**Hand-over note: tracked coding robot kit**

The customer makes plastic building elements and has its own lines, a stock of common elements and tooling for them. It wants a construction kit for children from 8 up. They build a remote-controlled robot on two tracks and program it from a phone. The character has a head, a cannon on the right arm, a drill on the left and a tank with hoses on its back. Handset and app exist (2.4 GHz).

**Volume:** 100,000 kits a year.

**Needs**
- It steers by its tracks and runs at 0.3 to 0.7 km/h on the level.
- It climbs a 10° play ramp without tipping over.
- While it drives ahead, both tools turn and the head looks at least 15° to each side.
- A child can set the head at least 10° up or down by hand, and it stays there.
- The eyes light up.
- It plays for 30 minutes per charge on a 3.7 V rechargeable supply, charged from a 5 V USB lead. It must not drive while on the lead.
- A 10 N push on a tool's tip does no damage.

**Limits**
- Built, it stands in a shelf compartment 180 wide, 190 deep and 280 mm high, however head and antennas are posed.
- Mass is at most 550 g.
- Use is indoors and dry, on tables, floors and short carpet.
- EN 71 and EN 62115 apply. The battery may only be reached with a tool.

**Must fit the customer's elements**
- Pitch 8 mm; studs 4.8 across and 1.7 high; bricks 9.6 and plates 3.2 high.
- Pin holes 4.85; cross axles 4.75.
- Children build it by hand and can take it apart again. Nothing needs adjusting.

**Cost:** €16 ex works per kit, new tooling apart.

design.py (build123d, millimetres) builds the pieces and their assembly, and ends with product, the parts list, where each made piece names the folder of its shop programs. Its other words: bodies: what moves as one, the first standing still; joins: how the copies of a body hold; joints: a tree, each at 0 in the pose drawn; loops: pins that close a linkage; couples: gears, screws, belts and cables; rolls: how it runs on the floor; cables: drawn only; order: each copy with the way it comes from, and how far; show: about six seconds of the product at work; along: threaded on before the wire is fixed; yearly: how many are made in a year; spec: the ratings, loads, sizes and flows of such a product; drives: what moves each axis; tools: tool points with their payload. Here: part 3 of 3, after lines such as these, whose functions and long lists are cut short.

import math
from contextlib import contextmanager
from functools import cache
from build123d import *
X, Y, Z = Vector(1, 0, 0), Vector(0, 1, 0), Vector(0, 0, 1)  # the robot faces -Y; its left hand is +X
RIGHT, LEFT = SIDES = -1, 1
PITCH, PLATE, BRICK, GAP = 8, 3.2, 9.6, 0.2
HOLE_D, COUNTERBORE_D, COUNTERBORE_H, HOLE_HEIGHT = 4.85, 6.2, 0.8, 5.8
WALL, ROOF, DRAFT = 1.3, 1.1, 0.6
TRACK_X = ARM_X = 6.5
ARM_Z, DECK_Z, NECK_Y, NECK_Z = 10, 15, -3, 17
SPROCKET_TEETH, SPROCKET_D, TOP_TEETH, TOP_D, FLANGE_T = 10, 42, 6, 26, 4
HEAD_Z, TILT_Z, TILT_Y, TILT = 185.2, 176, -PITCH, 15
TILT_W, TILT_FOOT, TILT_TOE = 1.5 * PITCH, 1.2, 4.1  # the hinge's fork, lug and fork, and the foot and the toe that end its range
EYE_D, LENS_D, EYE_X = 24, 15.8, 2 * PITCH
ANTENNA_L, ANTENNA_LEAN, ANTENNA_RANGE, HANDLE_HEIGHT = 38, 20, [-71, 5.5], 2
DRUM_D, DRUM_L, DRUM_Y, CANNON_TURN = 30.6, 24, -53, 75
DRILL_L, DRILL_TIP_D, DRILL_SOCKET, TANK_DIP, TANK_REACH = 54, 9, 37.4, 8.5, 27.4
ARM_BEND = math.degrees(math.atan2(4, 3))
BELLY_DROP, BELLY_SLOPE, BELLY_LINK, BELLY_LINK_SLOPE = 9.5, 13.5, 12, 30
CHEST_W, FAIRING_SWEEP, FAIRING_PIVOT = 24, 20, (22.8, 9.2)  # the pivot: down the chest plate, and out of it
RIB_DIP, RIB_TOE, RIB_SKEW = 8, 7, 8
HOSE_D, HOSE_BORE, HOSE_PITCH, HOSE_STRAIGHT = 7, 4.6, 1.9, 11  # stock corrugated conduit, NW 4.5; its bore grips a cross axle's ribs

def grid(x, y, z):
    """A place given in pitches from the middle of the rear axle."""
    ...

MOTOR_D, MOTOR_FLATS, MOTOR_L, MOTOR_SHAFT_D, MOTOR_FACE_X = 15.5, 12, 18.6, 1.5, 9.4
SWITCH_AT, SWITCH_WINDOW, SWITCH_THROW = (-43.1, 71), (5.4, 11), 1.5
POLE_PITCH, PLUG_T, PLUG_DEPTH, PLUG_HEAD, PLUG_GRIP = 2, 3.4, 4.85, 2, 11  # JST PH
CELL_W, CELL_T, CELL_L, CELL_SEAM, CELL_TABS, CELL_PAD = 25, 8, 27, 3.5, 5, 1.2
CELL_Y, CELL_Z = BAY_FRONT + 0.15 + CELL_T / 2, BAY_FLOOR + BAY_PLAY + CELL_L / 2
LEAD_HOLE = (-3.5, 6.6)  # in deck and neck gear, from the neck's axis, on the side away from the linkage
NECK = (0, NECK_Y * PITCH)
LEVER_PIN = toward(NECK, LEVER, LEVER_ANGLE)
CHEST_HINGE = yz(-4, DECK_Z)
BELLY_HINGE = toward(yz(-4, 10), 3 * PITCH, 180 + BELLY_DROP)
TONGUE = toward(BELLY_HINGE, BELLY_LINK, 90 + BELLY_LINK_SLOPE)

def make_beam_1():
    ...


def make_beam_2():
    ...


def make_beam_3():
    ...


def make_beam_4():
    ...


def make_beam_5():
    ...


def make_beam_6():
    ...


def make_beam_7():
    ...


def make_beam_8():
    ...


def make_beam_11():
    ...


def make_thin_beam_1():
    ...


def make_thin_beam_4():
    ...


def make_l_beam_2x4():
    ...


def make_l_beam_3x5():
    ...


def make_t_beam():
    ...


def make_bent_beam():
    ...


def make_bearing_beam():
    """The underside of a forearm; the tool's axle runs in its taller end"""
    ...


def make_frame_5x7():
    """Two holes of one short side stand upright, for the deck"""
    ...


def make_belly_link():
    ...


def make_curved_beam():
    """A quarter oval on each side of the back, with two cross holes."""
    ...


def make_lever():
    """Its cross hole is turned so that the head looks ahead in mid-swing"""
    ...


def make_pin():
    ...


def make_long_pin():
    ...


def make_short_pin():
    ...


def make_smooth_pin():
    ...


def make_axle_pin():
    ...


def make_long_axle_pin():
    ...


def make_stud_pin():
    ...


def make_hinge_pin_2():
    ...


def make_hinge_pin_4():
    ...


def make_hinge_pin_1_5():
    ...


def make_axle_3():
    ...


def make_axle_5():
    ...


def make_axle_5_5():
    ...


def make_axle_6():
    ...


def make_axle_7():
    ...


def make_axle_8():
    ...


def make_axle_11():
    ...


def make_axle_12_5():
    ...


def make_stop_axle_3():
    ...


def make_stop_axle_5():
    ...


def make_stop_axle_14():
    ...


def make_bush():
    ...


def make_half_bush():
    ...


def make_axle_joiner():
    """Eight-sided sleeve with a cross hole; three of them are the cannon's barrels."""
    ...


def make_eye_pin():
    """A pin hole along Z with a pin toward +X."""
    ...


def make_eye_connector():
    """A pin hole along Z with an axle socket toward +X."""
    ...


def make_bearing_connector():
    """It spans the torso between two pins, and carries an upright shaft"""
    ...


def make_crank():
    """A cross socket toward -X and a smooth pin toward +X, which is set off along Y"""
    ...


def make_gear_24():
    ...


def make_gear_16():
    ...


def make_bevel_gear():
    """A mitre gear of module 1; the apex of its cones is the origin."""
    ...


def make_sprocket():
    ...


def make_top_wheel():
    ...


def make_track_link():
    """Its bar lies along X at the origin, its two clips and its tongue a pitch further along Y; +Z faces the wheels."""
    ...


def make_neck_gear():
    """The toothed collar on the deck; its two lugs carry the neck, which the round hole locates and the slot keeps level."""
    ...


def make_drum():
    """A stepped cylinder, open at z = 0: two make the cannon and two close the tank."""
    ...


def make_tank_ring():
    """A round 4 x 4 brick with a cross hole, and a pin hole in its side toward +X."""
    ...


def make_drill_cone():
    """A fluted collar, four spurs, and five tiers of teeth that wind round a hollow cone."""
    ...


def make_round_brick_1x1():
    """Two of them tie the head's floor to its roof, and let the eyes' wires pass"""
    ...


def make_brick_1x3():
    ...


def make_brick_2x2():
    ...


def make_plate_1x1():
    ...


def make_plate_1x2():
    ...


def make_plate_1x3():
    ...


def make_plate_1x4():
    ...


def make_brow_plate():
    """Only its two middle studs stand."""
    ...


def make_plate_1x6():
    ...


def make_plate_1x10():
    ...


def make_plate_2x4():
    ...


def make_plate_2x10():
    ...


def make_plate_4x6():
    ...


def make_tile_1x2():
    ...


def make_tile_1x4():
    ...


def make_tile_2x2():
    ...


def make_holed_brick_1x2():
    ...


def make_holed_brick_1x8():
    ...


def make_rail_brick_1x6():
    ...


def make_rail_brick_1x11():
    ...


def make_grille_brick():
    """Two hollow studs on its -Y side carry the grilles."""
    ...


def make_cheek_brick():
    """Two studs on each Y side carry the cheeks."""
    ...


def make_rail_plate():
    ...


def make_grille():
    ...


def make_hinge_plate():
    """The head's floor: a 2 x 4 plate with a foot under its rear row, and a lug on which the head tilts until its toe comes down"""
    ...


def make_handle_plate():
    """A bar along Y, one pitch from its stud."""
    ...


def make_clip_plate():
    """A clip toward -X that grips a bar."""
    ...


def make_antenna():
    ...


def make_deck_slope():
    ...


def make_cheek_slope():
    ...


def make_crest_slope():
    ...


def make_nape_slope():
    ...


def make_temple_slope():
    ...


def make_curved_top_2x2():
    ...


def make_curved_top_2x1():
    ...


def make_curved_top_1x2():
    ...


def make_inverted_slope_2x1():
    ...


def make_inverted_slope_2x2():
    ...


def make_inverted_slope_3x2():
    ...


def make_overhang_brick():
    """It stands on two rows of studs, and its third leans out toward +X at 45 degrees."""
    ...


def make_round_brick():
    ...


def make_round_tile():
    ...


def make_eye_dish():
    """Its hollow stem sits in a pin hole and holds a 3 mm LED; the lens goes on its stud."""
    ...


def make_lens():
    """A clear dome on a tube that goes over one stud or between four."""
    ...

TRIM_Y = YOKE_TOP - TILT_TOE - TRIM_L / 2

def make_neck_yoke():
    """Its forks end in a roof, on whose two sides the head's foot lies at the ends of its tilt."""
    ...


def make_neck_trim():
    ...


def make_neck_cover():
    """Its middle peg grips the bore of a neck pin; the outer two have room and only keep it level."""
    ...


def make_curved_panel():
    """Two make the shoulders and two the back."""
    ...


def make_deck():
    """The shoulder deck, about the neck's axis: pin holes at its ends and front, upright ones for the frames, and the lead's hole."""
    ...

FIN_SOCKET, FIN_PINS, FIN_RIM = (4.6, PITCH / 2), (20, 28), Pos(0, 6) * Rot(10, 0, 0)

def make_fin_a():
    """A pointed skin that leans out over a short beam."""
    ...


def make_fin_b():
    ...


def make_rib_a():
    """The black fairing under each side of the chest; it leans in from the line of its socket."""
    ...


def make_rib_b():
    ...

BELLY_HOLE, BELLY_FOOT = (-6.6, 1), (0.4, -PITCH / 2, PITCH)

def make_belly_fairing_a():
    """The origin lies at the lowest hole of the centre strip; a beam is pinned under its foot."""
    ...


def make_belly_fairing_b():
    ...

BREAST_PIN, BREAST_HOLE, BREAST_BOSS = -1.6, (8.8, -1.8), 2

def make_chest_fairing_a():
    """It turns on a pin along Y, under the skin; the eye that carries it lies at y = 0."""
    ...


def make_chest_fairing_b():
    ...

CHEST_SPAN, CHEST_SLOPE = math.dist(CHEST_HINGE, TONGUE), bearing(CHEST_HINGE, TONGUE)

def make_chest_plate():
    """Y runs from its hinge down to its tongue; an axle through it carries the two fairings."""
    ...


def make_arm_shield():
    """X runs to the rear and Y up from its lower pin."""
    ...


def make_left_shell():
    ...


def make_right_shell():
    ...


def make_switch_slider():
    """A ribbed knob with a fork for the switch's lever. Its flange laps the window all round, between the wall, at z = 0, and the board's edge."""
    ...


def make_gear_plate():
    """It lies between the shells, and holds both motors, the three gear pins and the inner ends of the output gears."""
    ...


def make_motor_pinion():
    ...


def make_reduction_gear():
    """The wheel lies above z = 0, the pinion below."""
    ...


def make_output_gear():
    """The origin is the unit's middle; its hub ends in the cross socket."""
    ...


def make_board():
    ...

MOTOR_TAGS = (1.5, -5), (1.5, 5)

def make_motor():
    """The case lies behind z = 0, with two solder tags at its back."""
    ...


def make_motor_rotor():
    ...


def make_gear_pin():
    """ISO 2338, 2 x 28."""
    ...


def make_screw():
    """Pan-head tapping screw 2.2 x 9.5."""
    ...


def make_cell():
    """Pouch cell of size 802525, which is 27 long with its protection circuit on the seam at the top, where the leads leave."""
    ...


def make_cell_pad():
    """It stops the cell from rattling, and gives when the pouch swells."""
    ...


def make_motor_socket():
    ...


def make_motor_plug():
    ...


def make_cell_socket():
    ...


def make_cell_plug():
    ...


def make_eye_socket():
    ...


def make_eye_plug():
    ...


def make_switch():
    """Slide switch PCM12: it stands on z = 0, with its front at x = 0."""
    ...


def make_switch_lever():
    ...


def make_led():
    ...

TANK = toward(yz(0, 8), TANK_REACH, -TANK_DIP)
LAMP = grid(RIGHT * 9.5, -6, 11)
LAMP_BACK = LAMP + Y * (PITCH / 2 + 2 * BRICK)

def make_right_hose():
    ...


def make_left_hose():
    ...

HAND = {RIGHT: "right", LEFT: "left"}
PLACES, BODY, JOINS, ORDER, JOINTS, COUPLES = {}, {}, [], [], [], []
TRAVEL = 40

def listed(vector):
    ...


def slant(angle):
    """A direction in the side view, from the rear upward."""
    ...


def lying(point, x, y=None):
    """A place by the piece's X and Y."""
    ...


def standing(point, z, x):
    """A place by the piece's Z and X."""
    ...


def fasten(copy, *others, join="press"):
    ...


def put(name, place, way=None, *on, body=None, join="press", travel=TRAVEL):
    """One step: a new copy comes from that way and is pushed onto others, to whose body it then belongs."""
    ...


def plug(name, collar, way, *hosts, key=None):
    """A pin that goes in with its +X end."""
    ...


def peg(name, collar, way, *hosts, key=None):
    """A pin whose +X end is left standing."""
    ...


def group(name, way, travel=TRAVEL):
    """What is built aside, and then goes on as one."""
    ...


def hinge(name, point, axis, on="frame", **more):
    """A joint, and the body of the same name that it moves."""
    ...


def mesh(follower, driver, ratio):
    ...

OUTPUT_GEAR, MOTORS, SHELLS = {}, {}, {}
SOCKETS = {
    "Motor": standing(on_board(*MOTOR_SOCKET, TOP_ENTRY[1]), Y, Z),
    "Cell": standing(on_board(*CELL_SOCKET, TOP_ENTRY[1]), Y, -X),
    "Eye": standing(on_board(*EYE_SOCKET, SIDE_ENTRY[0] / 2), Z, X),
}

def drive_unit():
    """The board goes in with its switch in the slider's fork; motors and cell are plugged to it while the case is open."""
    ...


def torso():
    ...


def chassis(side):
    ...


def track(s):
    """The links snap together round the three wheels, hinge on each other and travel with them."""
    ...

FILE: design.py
# Armour


def back_and_shoulders(side, deck):
    def bracket(s):
        pins = peg("Black pin", grid(s * 4, 0, 11), X * s, side[s]["spine"]), peg("Black pin", grid(s * 4, -2, 10), X * s, side[s]["strut"])
        side[s]["bracket"] = put("Black l beam 3x5", lying(grid(s * 4.5, -2, 11), Y, -Z), X * s, *pins)

    bracket(RIGHT)
    with group("back panels", X, 100):
        lower = put("White curved panel", lying(grid(0, 2, 11), -X, Z))
        tie = plug("Blue axle pin", grid(RIGHT * 3.5, 3, 13), -X, lower)
        corner = put("Black curved beam", lying(grid(RIGHT * 4, 3, 14), -Z, Y), -X, tie)
        tie = peg("Blue axle pin", grid(RIGHT * 3.5, 3, 14), X, corner)
        upper = put("White curved panel", lying(grid(0, 3, 14), -X, -Y), X, tie)
        ties = [plug("Blue axle pin", grid(LEFT * 3.5, 3, z), X, panel) for z, panel in ((13, lower), (14, upper))]
        put("Black curved beam", lying(grid(LEFT * 4, 3, 14), -Z, Y), X, *ties)
        pins = {s: peg("Blue long pin", grid(s * 3.5, 2, 11), X * s, lower) for s in SIDES}
        for s in SIDES:
            put("Black thin beam 1", lying(grid(s * 3.75, 2, 11), Y, Z), X * s, pins[s])
    bracket(LEFT)
    for s in SIDES:
        out = X * s
        fasten(pins[s], side[s]["bracket"])
        put("Black thin beam 1", lying(grid(s * 5.25, 2, 11), Y, Z), out, pins[s])
        side[s]["outer bevel"] = put("Tan bevel gear", standing(grid(s * ARM_X, 0, ARM_Z), out, Y), out, side[s]["half shaft"])
        ties = [peg("Black pin", grid(s * 3.5, y, DECK_Z), out, host) for y, host in ((NECK_Y, deck), (1, upper))]
        put("White curved panel", standing(grid(s * 4, -1, DECK_Z), out, -Y * s), out, *ties)


def chest(side, deck):
    top, tongue, waist = (Vector(0, *p) for p in (CHEST_HINGE, TONGUE, BELLY_HINGE))
    down, face, up = slant(CHEST_SLOPE), slant(CHEST_SLOPE - 90), slant(90 - BELLY_SLOPE)
    pivot = top + down * FAIRING_PIVOT[0] + face * FAIRING_PIVOT[1]
    foot, ahead = waist - up * 6 * PITCH, slant(180 - BELLY_SLOPE)
    with group("chest", -Y, 60):
        plate = put("Orange chest plate", lying(top, -X, down))
        axle = put("Black axle 7", lying(top - X * 3.5 * PITCH, X, down), X, plate)
        cross_bar = put("Black axle 5", lying(pivot - X * 2.5 * PITCH, X, down), X, plate)
        eyes = []
        for s in SIDES:
            out, kind = X * s, "a" if s == RIGHT else "b"
            eyes.append(put("Black eye pin", standing(top + out * PITCH, X, Y), out))
            put("Orange axle joiner", lying(top + out * 2.5 * PITCH, X, down), out, axle)
            centre = pivot + out * 3 * PITCH
            pin_up = peg("Black pin", centre - down * PITCH / 2, -down, put("Black eye connector", standing(centre, down, -out), out, cross_bar))
            skin = (face + out * math.tan(math.radians(FAIRING_SWEEP))).normalized()
            put(f"White chest fairing {kind}", standing(centre - skin * BREAST_PIN, skin, down.cross(skin)), [-down * 8.4, skin * TRAVEL], pin_up)
        link_at = {s: lying(waist + X * s * 0.75 * PITCH, slant(90 + BELLY_LINK_SLOPE), slant(BELLY_LINK_SLOPE)) for s in SIDES}
        with group("tongue pin", X):
            bolt = put("Black hinge pin 2", lying(tongue + X * PITCH, -X))
            links = [put("Black belly link", link_at[LEFT], -X, bolt)]
        fasten(bolt, plate)
        links.append(put("Black belly link", link_at[RIGHT], -X, bolt))
    fasten(deck, *eyes)
    with group("belly", -Y, 60):
        strip = put("Slate beam 7", lying(foot, up, ahead))
        through = put("Black axle 3", lying(foot + up * 3 * PITCH - X * 1.5 * PITCH, X, up), X)
        for s, kind, hole in ((RIGHT, "a", 1), (LEFT, "b", 2)):
            tie = plug("Blue axle pin", foot + up * hole * PITCH + X * s * PITCH / 2, X * s, strip, key=up)
            rim = foot + X * s * PITCH / 2
            fairing = put(f"Grey belly fairing {kind}", standing(rim, X * s, ahead * -s), X * s, tie, through)
            socket = rim + ahead * BELLY_FOOT[0] + up * BELLY_FOOT[1] + X * s * BELLY_FOOT[2]
            put("Slate beam 3", standing(socket - up * PITCH / 2 - X * PITCH, up, X), -up, peg("Black axle pin", socket, -up, fairing, key=X))
    plug("Black hinge pin 4", waist + X * 2 * PITCH, X, strip, *links, *[side[s]["belly"] for s in SIDES])
    for s in SIDES:
        out, rise = X * s, slant(90 + RIB_DIP)
        way = (slant(180 + RIB_DIP) - out * math.tan(math.radians(RIB_TOE))).normalized()
        root = grid(s * 3.5, -4, 11)
        with group(f"{HAND[s]} rib", out):
            eye_low = put("Black eye pin", standing(root, rise, -out))
            eye_high = put("Black eye pin", standing(root + rise * PITCH, way, -rise), rise, eye_low)
            base, skin = root + rise * PITCH + way * PITCH / 2, rise.cross(way) * s
            tie = plug("Blue axle pin", base, way, eye_high, key=rise)
            put("Black rib a" if s == LEFT else "Black rib b", standing(base - rise * FIN_SOCKET[0] - skin * FIN_SOCKET[1], skin, rise * s), way, tie)
        fasten(eye_low, side[s]["frame"])


# Arms and tools


def cannon(axle, key):
    centre = grid(RIGHT * ARM_X, 0, ARM_Z)
    drums = [put("White drum", standing(centre + Y * (DRUM_Y - k * DRUM_L), -Y, key), -Y, axle, travel=60) for k in (0, 1)]
    for k in range(3):
        spoke = key.rotate(Axis.Y, 120 * k)
        foot = centre + Y * (DRUM_Y - 2 * DRUM_L + GAP / 2) + spoke * PITCH
        put("Orange axle joiner", lying(foot - Y * PITCH, -Y, X), -Y, plug("Red long axle pin", foot, -Y, drums[1], key=X))
    return drums[1]


def drill(axle, key):
    base = grid(LEFT * ARM_X, 0, ARM_Z) + Y * DRUM_Y
    put("Slate tank ring", standing(base - Y * PITCH / 2, -Y, key.rotate(Axis.Y, 90)), -Y, axle, travel=60)
    cone = put("Grey drill cone", standing(base - Y * BRICK, -Y, key), -Y, axle, travel=50)
    peg("Grey axle pin", base - Y * (BRICK + DRILL_L), -Y, cone, key=key)
    return cone


def lamp(pins):
    """Returns the axle that takes the hose."""
    arm = put("Black beam 3", lying(grid(RIGHT * 7.5, -6, 11), Y, Z), -X, *pins)
    tie = plug("Black axle pin", grid(RIGHT * 8, -6, 11), -X, arm)
    with group("lamp", -X):
        holder = put("Black eye connector", standing(LAMP, Y, X))
        axle = put("Orange axle 3", lying(LAMP - Y * 1.5 * PITCH, Y, X), Y)
        front = put("Black round brick", standing(LAMP - Y * PITCH / 2, -Y, X), -Y, axle)
        put("Aqua lens", standing(LAMP - Y * (PITCH / 2 + BRICK), -Y, X), -Y, front)
        middle = put("Black round brick", standing(LAMP + Y * PITCH / 2, Y, X), Y, axle)
        back = put("Black round brick", standing(LAMP_BACK - Y * BRICK, Y, X), Y, middle)
        spigot = put("Black axle 3", lying(LAMP + Y * 1.5 * PITCH, Y, X), Y, back)
    fasten(holder, tie)
    return spigot


def arm(s, part):
    out, hand, key = X * s, HAND[s], X.rotate(Axis.Y, -CANNON_TURN)

    def at(x, y, z):
        return grid(s * x, y, z)

    with group(f"{hand} arm", out):
        elbow = put("White beam 4", lying(at(5.5, -2, 8), Z, Y))
        shoulder = [plug("Grey long pin", at(6, -2, 11), out, elbow), peg("Black pin", at(5, -2, 9), -out, elbow)]
        wrist = peg("Grey pin", at(6, -2, 8), out, elbow)
        body = hinge("cannon" if s == RIGHT else "drill", at(ARM_X, 0, ARM_Z), Y)
        with group(f"{hand} tool shaft", out):  # a bush on each side of the eye takes the thrust off the bevel gears
            axle = put("Grey stop axle 14", lying(at(ARM_X, 1.5, ARM_Z), -Y, key), body=body)
            put("Black bush", lying(at(ARM_X, 0.9, ARM_Z), Y, key), -Y, axle, travel=120)
            mesh(put("Tan bevel gear", standing(at(ARM_X, 0, ARM_Z), Y, key), -Y, axle, travel=120), part["outer bevel"], -s)
            put("Grey half bush", lying(at(ARM_X, -1.25, ARM_Z), Y, key), -Y, axle, travel=120)
            bearing_eye = put("White eye pin", standing(at(ARM_X, -2, ARM_Z), Y, -out), -Y, travel=120)
            put("Grey bush", lying(at(ARM_X, -3, ARM_Z), Y, key), -Y, axle, travel=120)
            lower = put("White bearing beam", lying(at(ARM_X, -2, 8), -Y, Z), -Y, travel=120)
        fasten(bearing_eye, elbow)
        fasten(lower, wrist)
        upper = put("White bent beam", lying(at(ARM_X, -2, 11), Y, Z), out, shoulder[0])
        low = [plug("Blue long pin", at(6, y, 8), -out, lower) for y in (-5, -4)]
        put("White l beam 3x5", lying(at(5.5, -3, 8), Z, -Y), -out, *low, peg("Grey pin", at(6, -3, 11), -out, upper))

        rise, ahead = slant(ARM_BEND), slant(ARM_BEND + 90)
        hole = [at(7, -2, 11) + rise * k * PITCH for k in range(6)]
        horn = put("Black beam 5", lying(hole[1] + out * PITCH / 2, rise, ahead), out, *[peg("Black pin", hole[k], out, upper) for k in (1, 2)])
        put("White round tile", standing(hole[3] + out * PITCH, out, Y), out, plug("Grey stud pin", hole[3] + out * PITCH, out, horn))
        ties = []
        for k in (4, 5):
            eye_pin = put("Black eye pin", standing(hole[k] - out * PITCH / 2, ahead, out), -out, horn)
            ties.append(plug("Black axle pin", hole[k] + (ahead - out) * PITCH / 2, ahead, eye_pin, key=rise))
        base = hole[4] - rise * FIN_PINS[0] + ahead * PITCH / 2 - out * PITCH
        put("Orange fin a" if s == RIGHT else "Orange fin b", standing(base, out, ahead * -s), ahead, *ties)

        high = peg("Blue pin", at(7, -5, 11), out, upper)
        if s == RIGHT:
            put("Black l beam 2x4", lying(at(7.5, -6, 8), Y, Z), out, *low)
            part["spigot"], part["tool"] = lamp([high, peg("Black pin", at(7, -4, 11), out, upper)]), cannon(axle, key)
        else:
            plug("Blue axle pin", at(8, -3, 8), out, put("Black beam 2", lying(at(7.5, -4, 8), Y, Z), out, low[1]))
            part["spigot"] = plug("Black axle pin", at(7.5, -1.5, 9), Y, put("Black eye pin", standing(at(7.5, -2, 9), Y, -out), out, lower))
            put("White arm shield", lying(at(7, -5, 8), Y, Z), out, low[0], high)
            part["tool"] = drill(axle, key)
    fasten(part["bracket"], *shoulder)


def tank(side):
    centre, back = Vector(0, *TANK), slant(-TANK_DIP)
    root = grid(0, 0, 8)
    with group("tank", back):
        axle = put("Black axle 11", lying(centre - X * 5.5 * PITCH, X, back))
        pins = []
        for s in SIDES:
            ring = put("Aqua tank ring", standing(centre + X * s * PITCH / 2, X * s, -back), X * s, axle, travel=50)
            put("Black drum", standing(centre + X * s * BRICK, X * s, back), X * s, axle)
            pins.append(peg("Black pin", root + back * 1.5 * PITCH + X * s * PITCH / 2, -back, ring))
        bar = put("Black beam 4", standing(root + back * PITCH - X * 1.5 * PITCH, back, X), -back, *pins)
        ties = {s: peg("Black pin", root + back * PITCH / 2 + X * s * 1.5 * PITCH, -back, bar) for s in SIDES}
    for s in SIDES:
        fasten(ties[s], side[s]["tank"])
        put("Right hose" if s == RIGHT else "Left hose", Location(), X * s, axle, side[s]["spigot"])


# Neck and head


def neck(axle):
    wheel = put("Black neck gear", Pos(grid(0, NECK_Y, DECK_Z + 0.5) + Z * GAP / 2), Z, axle)
    with group("nape beam", Y):
        tee = put("Black t beam", lying(grid(0, NECK_Y + 1, NECK_Z), X, Z), body=BODY[axle])
        # The left pin stands with its lands up and down, so that they grip the flats of the lug's slot
        pins = [peg("Red long pin", grid(x, NECK_Y + 0.5, NECK_Z), -Y, tee, key=Z if x == LEFT else X) for x in (RIGHT, 0, LEFT)]
        tie = peg("Blue pin", grid(0, NECK_Y + 0.5, NECK_Z + 1), -Y, tee)
        put("Black beam 1", lying(grid(0, NECK_Y, NECK_Z + 1), Z, X), -Y, tie)  # the eyes' lead passes under it, beside the middle pin
    fasten(wheel, pins[0], pins[2])
    front = lying(grid(0, NECK_Y - 1, NECK_Z), X, Z)
    yoke = put("Black neck yoke", front, -Y, *pins)
    put("Orange neck trim", front * Pos(0, TRIM_Y, 0.4), -Y, yoke)
    put("Black neck cover", front * Pos(0, 0, PITCH / 2), -Y, pins[1])
    return yoke


def head_point(x, row, plates):
    """Studs to the left, rows behind the neck, and plates above the head's floor."""
    return Vector(x * PITCH, NECK[1] + row * PITCH, HEAD_Z + plates * PLATE)


def head(yoke):
    def lay(name, x, row, plates, *on, along=X, way=Z):
        return put(name, standing(head_point(x, row, plates), Z, along), way, *on)

    pivot = Vector(0, NECK[1] + TILT_Y, TILT_Z)
    body = hinge("head tilt", pivot, X, on="head swing", range=[-TILT, TILT], holds_by=["White hinge plate-1", "Black hinge pin 1.5-1"])
    with group("head", Z):
        floor = put("White hinge plate", Pos(head_point(0, -1.5, -1)), body=body)
        face = lay("White holed brick 1x8", 0, -2, 0, floor)
        inner, jaws, stripes = [], {}, {}
        for s in SIDES:
            out = X * s
            lay("White inverted slope 2x1", s, -2, -1, floor, along=out, way=-Z)
            wall = lay("White brick 1x3", s * 3.5, 0, 0, lay("White inverted slope 2x2", s * 3, -1.5, 0, face, along=out, way=-Z), along=Y)
            jaws[s] = stripes[s] = lay("White inverted slope 3x2", s * 3, 1, 0, wall, along=Y, way=-Z)
            inner.append(lay("White brick 2x2", s * 2, 0.5, 0, jaws[s]))
            for plates, colour in enumerate(("White", "Slate", "Grey")):
                stripes[s] = lay(f"{colour} plate 1x1", s * 3.5, 2, plates, stripes[s])
            lay("White curved top 1x2", s * 3.5, 0.5, 3, wall, along=out)
            lay("White curved top 2x2", s * 3, -1.5, 3, face, wall, along=out)
            eye_at = head_point(s * EYE_X / PITCH, -2.5, 0) + Z * HOLE_HEIGHT + Y * GAP / 2
            with group(f"{HAND[s]} eye", -Y):
                dish = put("Orange eye dish", standing(eye_at, -Y, X), body=body)
                put("LED", standing(eye_at + Y * 3.9, -Y, Z), Y, dish)
                put("Aqua lens", standing(eye_at - Y * WALL, -Y, X), -Y, dish)
            fasten(dish, face)

        tie = lay("White plate 1x6", 0, 1, 3, *inner)
        keel = lay("Black plate 1x2", 0, 1, 2, tie, way=-Z)
        upper = lay("Black plate 2x4", 0, 2.5, 1, keel, along=Y, way=-Z)
        rear = lay("White plate 2x4", 0, 2.5, -1, lay("White plate 2x4", 0, 2.5, 0, upper, along=Y, way=-Z), way=-Z)
        for s in SIDES:  # the back of the head stands on both jaws, and the curved tops lock it there
            overhang = lay("White overhang brick", s * 2, 3, 0, rear, jaws[s], along=Y)
            lay("Grey curved top 2x1", s * 3, 2, 3, stripes[s], overhang, along=X * s)
            lay("White temple slope", s * 2, 3.5, 3, overhang, along=Y)
        lay("Black nape slope", 0, 3, 2, upper, along=Y)

        stool = lay("Black plate 1x2", 0, 1, 5, lay("Black plate 1x2", 0, 1, 4, tie))
        for s in SIDES:
            bar, up = head_point(s * 1.5, 1, 6) + Z * HANDLE_HEIGHT, Z.rotate(Axis.Y, s * ANTENNA_LEAN)
            stem = Y.cross(up) * s
            foot = bar + stem * PITCH - up * HANDLE_HEIGHT
            with group(f"{HAND[s]} aerial", Z):
                handle = put("White handle plate", standing(head_point(s / 2, 1, 6), Z, X * s), body=body)
                clip = put("White clip plate", standing(foot, up, stem), stem, body=f"{HAND[s]} antenna")
                put("Orange antenna", standing(foot + up * PLATE, up, stem), up, clip)
            fasten(handle, stool)
            hinge(BODY[clip], bar, Y * s, on=body, range=ANTENNA_RANGE, holds_by=[clip, handle])
        roof = lay("White plate 2x4", 0, -0.5, 3, *inner, *[lay("White round brick 1x1", s / 2, -1, 0, floor) for s in SIDES])
        crown = lay("White cheek brick", 0, -0.5, 5, *[lay("White plate 1x2", s / 2, -0.5, 4, roof, along=Y) for s in SIDES], along=Y)
        brow = lay("Orange grille brick", 0, -2, 5, lay("Orange brow plate", 0, -2, 4, lay("White plate 1x4", 0, -2, 3, face)))
        visor = lay("Black rail plate", 0, -2, 10, lay("White plate 1x2", 0, -2, 9, lay("White plate 1x2", 0, -2, 8, brow)))
        lay("Black tile 1x2", 0, -2, 11, visor)
        lay("Black crest slope", 0, 0, 8, crown, along=Y)
        for s in SIDES:
            out = X * s
            put("Grey grille", standing(head_point(s / 2, -2.5, 5) + Z * PITCH, -Y, Z), -Y, brow)
            with group(f"{HAND[s]} cheek", [out * 1.6, Z * TRAVEL]):
                strip = put("Orange plate 1x3", standing(head_point(s, -1, 5) + Z * PITCH / 2, out, Y), body=body)
                put("White cheek slope", standing(head_point(s, -1, 5) + Z * PITCH, out, Z), out, strip)
            fasten(strip, crown)
    plug("Black hinge pin 1.5", pivot + X * TILT_W / 2, X, yoke)


def build():
    drive_unit()
    side, deck, neck_axle = torso()
    chassis(side)
    back_and_shoulders(side, deck)
    chest(side, deck)
    for s in SIDES:
        arm(s, side[s])
    tank(side)
    head(neck(neck_axle))
    for s in SIDES:
        track(s)
    return side


SIDE = build()


# ---------------------------------------------------------------- wiring


def lead(colour, *points, d=0.9):
    """A wire through points, each on the frame or given as (body, point)."""
    bodies = [p[0] if len(p) == 2 else "frame" for p in points]
    places = [Vector(p[1] if len(p) == 2 else p) for p in points]
    ways = [(b - a).normalized() for a, b in zip([places[0], *places], [*places[1:], places[-1]])]
    return {"d": d, "finish": colour + " plastic", "through": [[body, listed(p), listed(way)] for body, p, way in zip(bodies, places, ways)]}


def pole(name, k, poles, out=0.0):
    """Where a wire leaves its plug."""
    return tuple((SOCKETS[name] * Pos((k - (poles - 1) / 2) * POLE_PITCH, 0, out + (PLUG_GRIP if name == "Eye" else PLUG_HEAD))).position)


def tag(s, k, behind=0):
    return tuple((PLACES["Motor"][SIDES.index(s)] * Pos(*MOTOR_TAGS[k], -MOTOR_L - 1.7 - behind)).position)


def wires():
    seam, (hole_x, hole_y) = CELL_Z + (CELL_L - CELL_SEAM) / 2, (LEAD_HOLE[0], LEAD_HOLE[1] + NECK[1])
    for k, colour in enumerate(("red", "black")):
        side = k - 0.5
        start = {s: [pole("Motor", k + s + 1, 4, out) for out in (0, 2)] for s in SIDES}
        x = 6 - 1.6 * k  # the right motor's pair passes over the left motor's can, inside its pinion and behind the guard
        yield lead(colour, *start[RIGHT], (x + 1.4, -29.5, 66 + k), (x, -25, 65.3), (x, -21.8, 62.4), (x + 0.6, -19.4, 58), (9 - k, -17.6 + 1.4 * k, 56),
                   *[(11.5, -15.2, 54), (12.2, -14.6, 47)][: 2 * k], tag(RIGHT, k))
        yield lead(colour, *start[LEFT], (7, -30.6 + k, 71 + 2 * k), (0, -30.4 + k, 69 + 1.5 * k), (-7, -32 + 3 * k, 66.4), (-11.4, -34.4 + 7.6 * k, 63.6), tag(LEFT, 1 - k))
        tab = 2 * side * CELL_TABS
        yield lead(colour, *[pole("Cell", 1 - k, 2, out) for out in (0, 2)], (3.4 + 3 * k, -28.4, 83), (6 * k - 1.4, -22, 85.4), (tab, CELL_Y - 3, seam), (tab, CELL_Y, seam))

        def pair(*points):
            return [(x + 0.6 * side, y + 0.6 * side, z) for x, y, z in points]

        up = pair((-1.5, -39.5, 105.5), (-4.6, -33, 105), (-6, -26.6, 104.4), (-6, -24, 109), (-6, -24, 116), (-5.6, -20.5, 127), (hole_x, hole_y, 141), (hole_x, hole_y, 147.5))
        on_neck = pair((hole_x, hole_y - 0.6, 153.4), (-3.35, -20.6, 155.2), (-3.35, -22.6, 158.6), (-3.5, -23.4, 162.6), (-5, -24, 167), (-6, -23, 174))
        leg = Vector(EYE_X, NECK[1] - 1.5 * PITCH, HEAD_Z + HOLE_HEIGHT + 2.5 * side)
        right, left = (Vector(s * leg.X, leg.Y, leg.Z) for s in SIDES)
        in_head = [(side - 5.5, -23, 181), (side - 5, -25, 186 + k), (-7.4, -28.6, 187.6 + k), (-11.5, -32.5, leg.Z - 1), right + Y * 3 + X, right]
        yield lead(colour, *[pole("Eye", k, 2, out) for out in (0, 2)], *up, *[("head swing", p) for p in on_neck], *[("head tilt", p) for p in in_head], d=0.8)
        half = (15, -32.4), (10.4, -31.4), (7.4, -28.6), (4, -26.4)
        bow = [(s * x, y, leg.Z + 0.8) for s in SIDES for x, y in half[::-s]]
        yield lead(colour, *[("head tilt", p) for p in (right, *bow, left)], d=0.8)


# ---------------------------------------------------------------- the product

COLOURS = {"Black": "#1b1b1d plastic", "White": "#f3f3f1 plastic", "Grey": "#a6a8aa plastic", "Slate": "#55575a plastic", "Tan": "#c9bb8a plastic",
           "Blue": "#1a4cb4 plastic", "Red": "#d8200e plastic", "Orange": "#f87814 plastic", "Aqua": "#52c8dc clear plastic"}
ACETAL, CLEAR = {"pin", "axle", "gear", "pinion"}, {"lens", "ring"}
MOTOR, HOSE = "DC motor 030, brushed, with suppression capacitor, 3.7 V 0.5 W 8300 rpm", f"corrugated PP hose {HOSE_D} x {HOSE_BORE}, silver"
CONNECTORS = {"Motor socket": "connector JST B4B-PH-SM4-TB, 2 A", "Motor plug": "connector JST PHR-4, 2 A", "Cell socket": "connector JST B2B-PH-SM4-TB, 2 A",
              "Cell plug": "connector JST PHR-2, 2 A", "Eye socket": "connector JST S2B-PH-SM4-TB, 2 A", "Eye plug": "connector JST PHR-2 with moulded grip, 2 A"}
OTHER_PIECES = {
    "Track link": {"folder": "track_link", "material": "acetal (POM)", "finish": COLOURS["Black"]},
    "White clip plate": {"folder": "clip_plate", "material": "ABS", "finish": COLOURS["White"], "flexible": True},
    "Grey smooth pin": {"folder": "smooth_pin", "material": "acetal (POM)", "finish": COLOURS["Grey"], "flexible": True},
    "Grey stop axle 14": {"folder": "stop_axle_14", "material": "steel", "finish": "zinc steel"},  # a 10 N push on the drill's tip would bend acetal for good
    "Board": {"folder": "board", "material": "FR4"},
    "Motor": {"bought": MOTOR, "finish": "zinc steel", "grams": 7},
    "Motor rotor": {"bought": MOTOR, "finish": "steel", "grams": 4},
    "Gear pin": {"bought": "ISO2338 2x28"},
    "Screw": {"bought": "TAPPING 2.2x9.5"},
    "Cell": {"bought": "LiPo cell 802525, 3.7 V 400 mAh, with protection circuit and thermistor", "finish": "#c8c8cc plastic", "grams": 9},
    "Cell pad": {"bought": f"self-adhesive PE foam pad 20 x 20 x {CELL_PAD}", "material": "foam", "finish": COLOURS["Black"], "grams": 0.05},
    **{name: {"bought": "slide switch PCM12, SPDT 0.3 A, with detent", "finish": finish, "grams": grams}
       for name, finish, grams in (("Switch", "steel", 0.05), ("Switch lever", COLOURS["Black"], 0.004))},
    **{name: {"bought": kind, "finish": COLOURS["White"], "grams": 0.3} for name, kind in CONNECTORS.items()},
    "LED": {"bought": "blue LED 3 mm, 3 V 10 mA", "finish": "clear", "grams": 0.2},
    **{f"{hand} hose": {"bought": HOSE, "material": "PP", "finish": "#b4b6ba plastic", "flexible": True, "grams": 1.2} for hand in ("Right", "Left")},
}


def piece(name):
    """An element is named by its colour and its mould."""
    if name in OTHER_PIECES:
        return OTHER_PIECES[name]
    colour, *words = name.split()
    material = "PC" if CLEAR & set(words) else "acetal (POM)" if ACETAL & set(words) and not {"joiner", "plate"} & set(words) else "ABS"
    return {"folder": "_".join(words).replace(".", "_"), "material": material, "finish": COLOURS[colour]}


def travel(links):
    """How far each wheel has turned when so many links have passed; front and top wheels are idlers, which the track takes along."""
    wheels = {"drive": SPROCKET_TEETH, "front wheel": SPROCKET_TEETH, "top wheel": TOP_TEETH}
    return {f"{HAND[s]} {wheel}": 360 * links / teeth for s in SIDES for wheel, teeth in wheels.items()}


if __name__ == "__main__":
    assembly = Compound(children=[
        *[place * make_gear_plate() for place in PLACES["White gear plate"]],  # White gear plate
        *[place * make_gear_pin() for place in PLACES["Gear pin"]],  # Gear pin
        *[place * make_motor() for place in PLACES["Motor"]],  # Motor
        *[place * make_motor_rotor() for place in PLACES["Motor rotor"]],  # Motor rotor
        *[place * make_output_gear() for place in PLACES["White output gear"]],  # White output gear
        *[place * make_reduction_gear() for place in PLACES["White reduction gear"]],  # White reduction gear
        *[place * make_motor_pinion() for place in PLACES["White motor pinion"]],  # White motor pinion
        *[place * make_right_shell() for place in PLACES["Grey right shell"]],  # Grey right shell
        *[place * make_switch_slider() for place in PLACES["Grey switch slider"]],  # Grey switch slider
        *[place * make_board() for place in PLACES["Board"]],  # Board
        *[place * make_switch() for place in PLACES["Switch"]],  # Switch
        *[place * make_switch_lever() for place in PLACES["Switch lever"]],  # Switch lever
        *[place * make_motor_socket() for place in PLACES["Motor socket"]],  # Motor socket
        *[place * make_cell_socket() for place in PLACES["Cell socket"]],  # Cell socket
        *[place * make_eye_socket() for place in PLACES["Eye socket"]],  # Eye socket
        *[place * make_cell() for place in PLACES["Cell"]],  # Cell
        *[place * make_cell_pad() for place in PLACES["Cell pad"]],  # Cell pad
        *[place * make_motor_plug() for place in PLACES["Motor plug"]],  # Motor plug
        *[place * make_cell_plug() for place in PLACES["Cell plug"]],  # Cell plug
        *[place * make_left_shell() for place in PLACES["Grey left shell"]],  # Grey left shell
        *[place * make_screw() for place in PLACES["Screw"]],  # Screw
        *[place * make_eye_plug() for place in PLACES["Eye plug"]],  # Eye plug
        *[place * make_frame_5x7() for place in PLACES["Black frame 5x7"]],  # Black frame 5x7
        *[place * make_long_pin() for place in PLACES["Blue long pin"]],  # Blue long pin
        *[place * make_pin() for place in PLACES["Black pin"]],  # Black pin
        *[place * make_beam_6() for place in PLACES["Black beam 6"]],  # Black beam 6
        *[place * make_beam_5() for place in PLACES["Black beam 5"]],  # Black beam 5
        *[place * make_beam_11() for place in PLACES["Orange beam 11"]],  # Orange beam 11
        *[place * make_pin() for place in PLACES["Tan pin"]],  # Tan pin
        *[place * make_beam_4() for place in PLACES["Black beam 4"]],  # Black beam 4
        *[place * make_beam_8() for place in PLACES["Black beam 8"]],  # Black beam 8
        *[place * make_holed_brick_1x2() for place in PLACES["Black holed brick 1x2"]],  # Black holed brick 1x2
        *[place * make_eye_pin() for place in PLACES["Black eye pin"]],  # Black eye pin
        *[place * make_stop_axle_5() for place in PLACES["Grey stop axle 5"]],  # Grey stop axle 5
        *[place * make_bush() for place in PLACES["Grey bush"]],  # Grey bush
        *[place * make_top_wheel() for place in PLACES["Slate top wheel"]],  # Slate top wheel
        *[place * make_axle_8() for place in PLACES["Tan axle 8"]],  # Tan axle 8
        *[place * make_gear_24() for place in PLACES["Slate gear 24"]],  # Slate gear 24
        *[place * make_bush() for place in PLACES["Black bush"]],  # Black bush
        *[place * make_bevel_gear() for place in PLACES["Tan bevel gear"]],  # Tan bevel gear
        *[place * make_axle_5_5() for place in PLACES["Grey axle 5.5"]],  # Grey axle 5.5
        *[place * make_bevel_gear() for place in PLACES["Black bevel gear"]],  # Black bevel gear
        *[place * make_half_bush() for place in PLACES["Grey half bush"]],  # Grey half bush
        *[place * make_axle_12_5() for place in PLACES["Grey axle 12.5"]],  # Grey axle 12.5
        *[place * make_bearing_connector() for place in PLACES["Black bearing connector"]],  # Black bearing connector
        *[place * make_half_bush() for place in PLACES["Black half bush"]],  # Black half bush
        *[place * make_crank() for place in PLACES["Black crank"]],  # Black crank
        *[place * make_axle_6() for place in PLACES["Black axle 6"]],  # Black axle 6
        *[place * make_lever() for place in PLACES["Black lever"]],  # Black lever
        *[place * make_smooth_pin() for place in PLACES["Grey smooth pin"]],  # Grey smooth pin
        *[place * make_axle_6() for place in PLACES["Tan axle 6"]],  # Tan axle 6
        *[place * make_plate_4x6() for place in PLACES["Black plate 4x6"]],  # Black plate 4x6
        *[place * make_deck() for place in PLACES["White deck"]],  # White deck
        *[place * make_axle_3() for place in PLACES["Black axle 3"]],  # Black axle 3
        *[place * make_gear_16() for place in PLACES["Slate gear 16"]],  # Slate gear 16
        *[place * make_rail_brick_1x11() for place in PLACES["Slate rail brick 1x11"]],  # Slate rail brick 1x11
        *[place * make_stop_axle_3() for place in PLACES["Tan stop axle 3"]],  # Tan stop axle 3
        *[place * make_rail_brick_1x6() for place in PLACES["Slate rail brick 1x6"]],  # Slate rail brick 1x6
        *[place * make_beam_2() for place in PLACES["Black beam 2"]],  # Black beam 2
        *[place * make_short_pin() for place in PLACES["Tan short pin"]],  # Tan short pin
        *[place * make_short_pin() for place in PLACES["Blue short pin"]],  # Blue short pin
        *[place * make_thin_beam_4() for place in PLACES["Black thin beam 4"]],  # Black thin beam 4
        *[place * make_tile_2x2() for place in PLACES["Slate tile 2x2"]],  # Slate tile 2x2
        *[place * make_plate_1x2() for place in PLACES["Slate plate 1x2"]],  # Slate plate 1x2
        *[place * make_tile_1x4() for place in PLACES["Slate tile 1x4"]],  # Slate tile 1x4
        *[place * make_bush() for place in PLACES["Slate bush"]],  # Slate bush
        *[place * make_sprocket() for place in PLACES["Slate sprocket"]],  # Slate sprocket
        *[place * make_plate_2x10() for place in PLACES["Slate plate 2x10"]],  # Slate plate 2x10
        *[place * make_overhang_brick() for place in PLACES["Slate overhang brick"]],  # Slate overhang brick
        *[place * make_plate_1x10() for place in PLACES["Slate plate 1x10"]],  # Slate plate 1x10
        *[place * make_deck_slope() for place in PLACES["White deck slope"]],  # White deck slope
        *[place * make_l_beam_3x5() for place in PLACES["Black l beam 3x5"]],  # Black l beam 3x5
        *[place * make_curved_panel() for place in PLACES["White curved panel"]],  # White curved panel
        *[place * make_axle_pin() for place in PLACES["Blue axle pin"]],  # Blue axle pin
        *[place * make_curved_beam() for place in PLACES["Black curved beam"]],  # Black curved beam
        *[place * make_thin_beam_1() for place in PLACES["Black thin beam 1"]],  # Black thin beam 1
        *[place * make_chest_plate() for place in PLACES["Orange chest plate"]],  # Orange chest plate
        *[place * make_axle_7() for place in PLACES["Black axle 7"]],  # Black axle 7
        *[place * make_axle_5() for place in PLACES["Black axle 5"]],  # Black axle 5
        *[place * make_axle_joiner() for place in PLACES["Orange axle joiner"]],  # Orange axle joiner
        *[place * make_eye_connector() for place in PLACES["Black eye connector"]],  # Black eye connector
        *[place * make_chest_fairing_a() for place in PLACES["White chest fairing a"]],  # White chest fairing a
        *[place * make_chest_fairing_b() for place in PLACES["White chest fairing b"]],  # White chest fairing b
        *[place * make_hinge_pin_2() for place in PLACES["Black hinge pin 2"]],  # Black hinge pin 2
        *[place * make_belly_link() for place in PLACES["Black belly link"]],  # Black belly link
        *[place * make_beam_7() for place in PLACES["Slate beam 7"]],  # Slate beam 7
        *[place * make_belly_fairing_a() for place in PLACES["Grey belly fairing a"]],  # Grey belly fairing a
        *[place * make_axle_pin() for place in PLACES["Black axle pin"]],  # Black axle pin
        *[place * make_beam_3() for place in PLACES["Slate beam 3"]],  # Slate beam 3
        *[place * make_belly_fairing_b() for place in PLACES["Grey belly fairing b"]],  # Grey belly fairing b
        *[place * make_hinge_pin_4() for place in PLACES["Black hinge pin 4"]],  # Black hinge pin 4
        *[place * make_rib_b() for place in PLACES["Black rib b"]],  # Black rib b
        *[place * make_rib_a() for place in PLACES["Black rib a"]],  # Black rib a
        *[place * make_beam_4() for place in PLACES["White beam 4"]],  # White beam 4
        *[place * make_long_pin() for place in PLACES["Grey long pin"]],  # Grey long pin
        *[place * make_pin() for place in PLACES["Grey pin"]],  # Grey pin
        *[place * make_stop_axle_14() for place in PLACES["Grey stop axle 14"]],  # Grey stop axle 14
        *[place * make_eye_pin() for place in PLACES["White eye pin"]],  # White eye pin
        *[place * make_bearing_beam() for place in PLACES["White bearing beam"]],  # White bearing beam
        *[place * make_bent_beam() for place in PLACES["White bent beam"]],  # White bent beam
        *[place * make_l_beam_3x5() for place in PLACES["White l beam 3x5"]],  # White l beam 3x5
        *[place * make_stud_pin() for place in PLACES["Grey stud pin"]],  # Grey stud pin

        *[place * make_round_tile() for place in PLACES["White round tile"]],  # White round tile
        *[place * make_fin_a() for place in PLACES["Orange fin a"]],  # Orange fin a
        *[place * make_pin() for place in PLACES["Blue pin"]],  # Blue pin
        *[place * make_l_beam_2x4() for place in PLACES["Black l beam 2x4"]],  # Black l beam 2x4
        *[place * make_beam_3() for place in PLACES["Black beam 3"]],  # Black beam 3
        *[place * make_axle_3() for place in PLACES["Orange axle 3"]],  # Orange axle 3
        *[place * make_round_brick() for place in PLACES["Black round brick"]],  # Black round brick
        *[place * make_lens() for place in PLACES["Aqua lens"]],  # Aqua lens
        *[place * make_drum() for place in PLACES["White drum"]],  # White drum
        *[place * make_long_axle_pin() for place in PLACES["Red long axle pin"]],  # Red long axle pin
        *[place * make_fin_b() for place in PLACES["Orange fin b"]],  # Orange fin b
        *[place * make_arm_shield() for place in PLACES["White arm shield"]],  # White arm shield
        *[place * make_tank_ring() for place in PLACES["Slate tank ring"]],  # Slate tank ring
        *[place * make_drill_cone() for place in PLACES["Grey drill cone"]],  # Grey drill cone
        *[place * make_axle_pin() for place in PLACES["Grey axle pin"]],  # Grey axle pin
        *[place * make_axle_11() for place in PLACES["Black axle 11"]],  # Black axle 11
        *[place * make_tank_ring() for place in PLACES["Aqua tank ring"]],  # Aqua tank ring
        *[place * make_drum() for place in PLACES["Black drum"]],  # Black drum
        *[place * make_right_hose() for place in PLACES["Right hose"]],  # Right hose
        *[place * make_left_hose() for place in PLACES["Left hose"]],  # Left hose
        *[place * make_neck_gear() for place in PLACES["Black neck gear"]],  # Black neck gear
        *[place * make_t_beam() for place in PLACES["Black t beam"]],  # Black t beam
        *[place * make_long_pin() for place in PLACES["Red long pin"]],  # Red long pin
        *[place * make_beam_1() for place in PLACES["Black beam 1"]],  # Black beam 1
        *[place * make_neck_yoke() for place in PLACES["Black neck yoke"]],  # Black neck yoke
        *[place * make_neck_trim() for place in PLACES["Orange neck trim"]],  # Orange neck trim
        *[place * make_neck_cover() for place in PLACES["Black neck cover"]],  # Black neck cover
        *[place * make_hinge_plate() for place in PLACES["White hinge plate"]],  # White hinge plate
        *[place * make_holed_brick_1x8() for place in PLACES["White holed brick 1x8"]],  # White holed brick 1x8
        *[place * make_inverted_slope_2x1() for place in PLACES["White inverted slope 2x1"]],  # White inverted slope 2x1
        *[place * make_inverted_slope_2x2() for place in PLACES["White inverted slope 2x2"]],  # White inverted slope 2x2
        *[place * make_brick_1x3() for place in PLACES["White brick 1x3"]],  # White brick 1x3
        *[place * make_inverted_slope_3x2() for place in PLACES["White inverted slope 3x2"]],  # White inverted slope 3x2
        *[place * make_brick_2x2() for place in PLACES["White brick 2x2"]],  # White brick 2x2
        *[place * make_plate_1x1() for place in PLACES["White plate 1x1"]],  # White plate 1x1
        *[place * make_plate_1x1() for place in PLACES["Slate plate 1x1"]],  # Slate plate 1x1
        *[place * make_plate_1x1() for place in PLACES["Grey plate 1x1"]],  # Grey plate 1x1
        *[place * make_curved_top_1x2() for place in PLACES["White curved top 1x2"]],  # White curved top 1x2
        *[place * make_curved_top_2x2() for place in PLACES["White curved top 2x2"]],  # White curved top 2x2
        *[place * make_eye_dish() for place in PLACES["Orange eye dish"]],  # Orange eye dish
        *[place * make_led() for place in PLACES["LED"]],  # LED
        *[place * make_plate_1x6() for place in PLACES["White plate 1x6"]],  # White plate 1x6
        *[place * make_plate_1x2() for place in PLACES["Black plate 1x2"]],  # Black plate 1x2
        *[place * make_plate_2x4() for place in PLACES["Black plate 2x4"]],  # Black plate 2x4
        *[place * make_plate_2x4() for place in PLACES["White plate 2x4"]],  # White plate 2x4
        *[place * make_overhang_brick() for place in PLACES["White overhang brick"]],  # White overhang brick
        *[place * make_curved_top_2x1() for place in PLACES["Grey curved top 2x1"]],  # Grey curved top 2x1
        *[place * make_temple_slope() for place in PLACES["White temple slope"]],  # White temple slope
        *[place * make_nape_slope() for place in PLACES["Black nape slope"]],  # Black nape slope
        *[place * make_handle_plate() for place in PLACES["White handle plate"]],  # White handle plate
        *[place * make_clip_plate() for place in PLACES["White clip plate"]],  # White clip plate
        *[place * make_antenna() for place in PLACES["Orange antenna"]],  # Orange antenna
        *[place * make_round_brick_1x1() for place in PLACES["White round brick 1x1"]],  # White round brick 1x1
        *[place * make_plate_1x2() for place in PLACES["White plate 1x2"]],  # White plate 1x2
        *[place * make_cheek_brick() for place in PLACES["White cheek brick"]],  # White cheek brick
        *[place * make_plate_1x4() for place in PLACES["White plate 1x4"]],  # White plate 1x4
        *[place * make_brow_plate() for place in PLACES["Orange brow plate"]],  # Orange brow plate
        *[place * make_grille_brick() for place in PLACES["Orange grille brick"]],  # Orange grille brick
        *[place * make_rail_plate() for place in PLACES["Black rail plate"]],  # Black rail plate
        *[place * make_tile_1x2() for place in PLACES["Black tile 1x2"]],  # Black tile 1x2
        *[place * make_crest_slope() for place in PLACES["Black crest slope"]],  # Black crest slope
        *[place * make_grille() for place in PLACES["Grey grille"]],  # Grey grille
        *[place * make_plate_1x3() for place in PLACES["Orange plate 1x3"]],  # Orange plate 1x3
        *[place * make_cheek_slope() for place in PLACES["White cheek slope"]],  # White cheek slope
        *[place * make_hinge_pin_1_5() for place in PLACES["Black hinge pin 1.5"]],  # Black hinge pin 1.5
        *[place * make_track_link() for place in PLACES["Track link"]],  # Track link
    ])

product = {
    "name": "Z.BOT tracked brick-built coding robot",
    "yearly": 100000,
    "pieces": {name: piece(name) for name in PLACES},
    "bodies": {body: [copy for copy in BODY if BODY[copy] == body] for body in ("frame", *[joint["moves"] for joint in JOINTS])},
    "joins": JOINS,
    "joints": JOINTS,
    "loops": [{"between": ["head link", "head swing"], "at": [*LEVER_PIN, grid(0, 0, 14).Z], "axis": [0, 0, 1]}],
    "couples": COUPLES,
    # Each rear sprocket rolls on the lower run of its track and has its own motor, so the robot steers; its travel is counted at the right one
    "rolls": {"along": [0, -1, 0], "wheels": [["right drive", SIDE[RIGHT]["sprocket"]]], "driven_by": "right drive"},
    # 109 : 1 through four stages in the unit and one outside, 77% efficient; the motor gives 0.6 mN m, and 1.5 at stall.
    # The speed is that without load, 0.52 km/h. The right drive also works the head, the cannon and the drill.
    "drives": [{"joint": f"{HAND[s]} drive", "by": MOTORS[s], "rated": 0.05, "peak": 0.12, "speed": 456} for s in SIDES],
    "tools": [{"on": SIDE[s]["tool"], "at": listed(grid(s * ARM_X, -14.5, ARM_Z)), "payload_kg": 0} for s in SIDES],
    # Rails: VBAT 3.7 V, 1.3 A at peak from the cell, by its plug and through the slide switch's MOSFET; 3V3, 0.35 A from an AP2112K;
    # VBUS 5 V, 0.22 A from USB to the TP4054, which lights the charging lamp. While VBUS is there, the MOSFET stays off and nothing moves.
    # Right and left motor: bridges B and A of the DRV8847, two wires each to the four-pole plug. The bridges sleep until the controller wakes them;
    # shunts limit each to 0.23 A, or to 0.45 A for a second, and the controller reads them and cuts a stalled motor.
    # Eyes: two LEDs in parallel, 20 mA on a full cell, switched by a MOSFET, which also blink when the cell runs low;
    # their twin lead plugs into the top of the unit and climbs through deck and neck gear, beside the neck's axis.
    # The slide switch cuts the drives. The cell's own protection circuit is its fuse and reads its thermistor. There are no brakes or encoders.
    "cables": list(wires()),
    "order": ORDER,
    "show": [
        {"move": {"power switch": SWITCH_THROW}, "seconds": 0.2},
        {"light": True, "seconds": 0.4},
        {"move": travel(20), "seconds": 2.2, "steady": True},
        {"move": {"head tilt": -TILT, "right antenna": -30, "left antenna": -30}, "seconds": 0.6},
        {"move": {"head tilt": 0, "right antenna": 0, "left antenna": 0}, "seconds": 0.6},
        {"move": travel(0), "seconds": 2.2, "steady": True},
    ],
    "spec": {"size": [156, 153, 240], "grams": 480, "volts": 3.7},
}
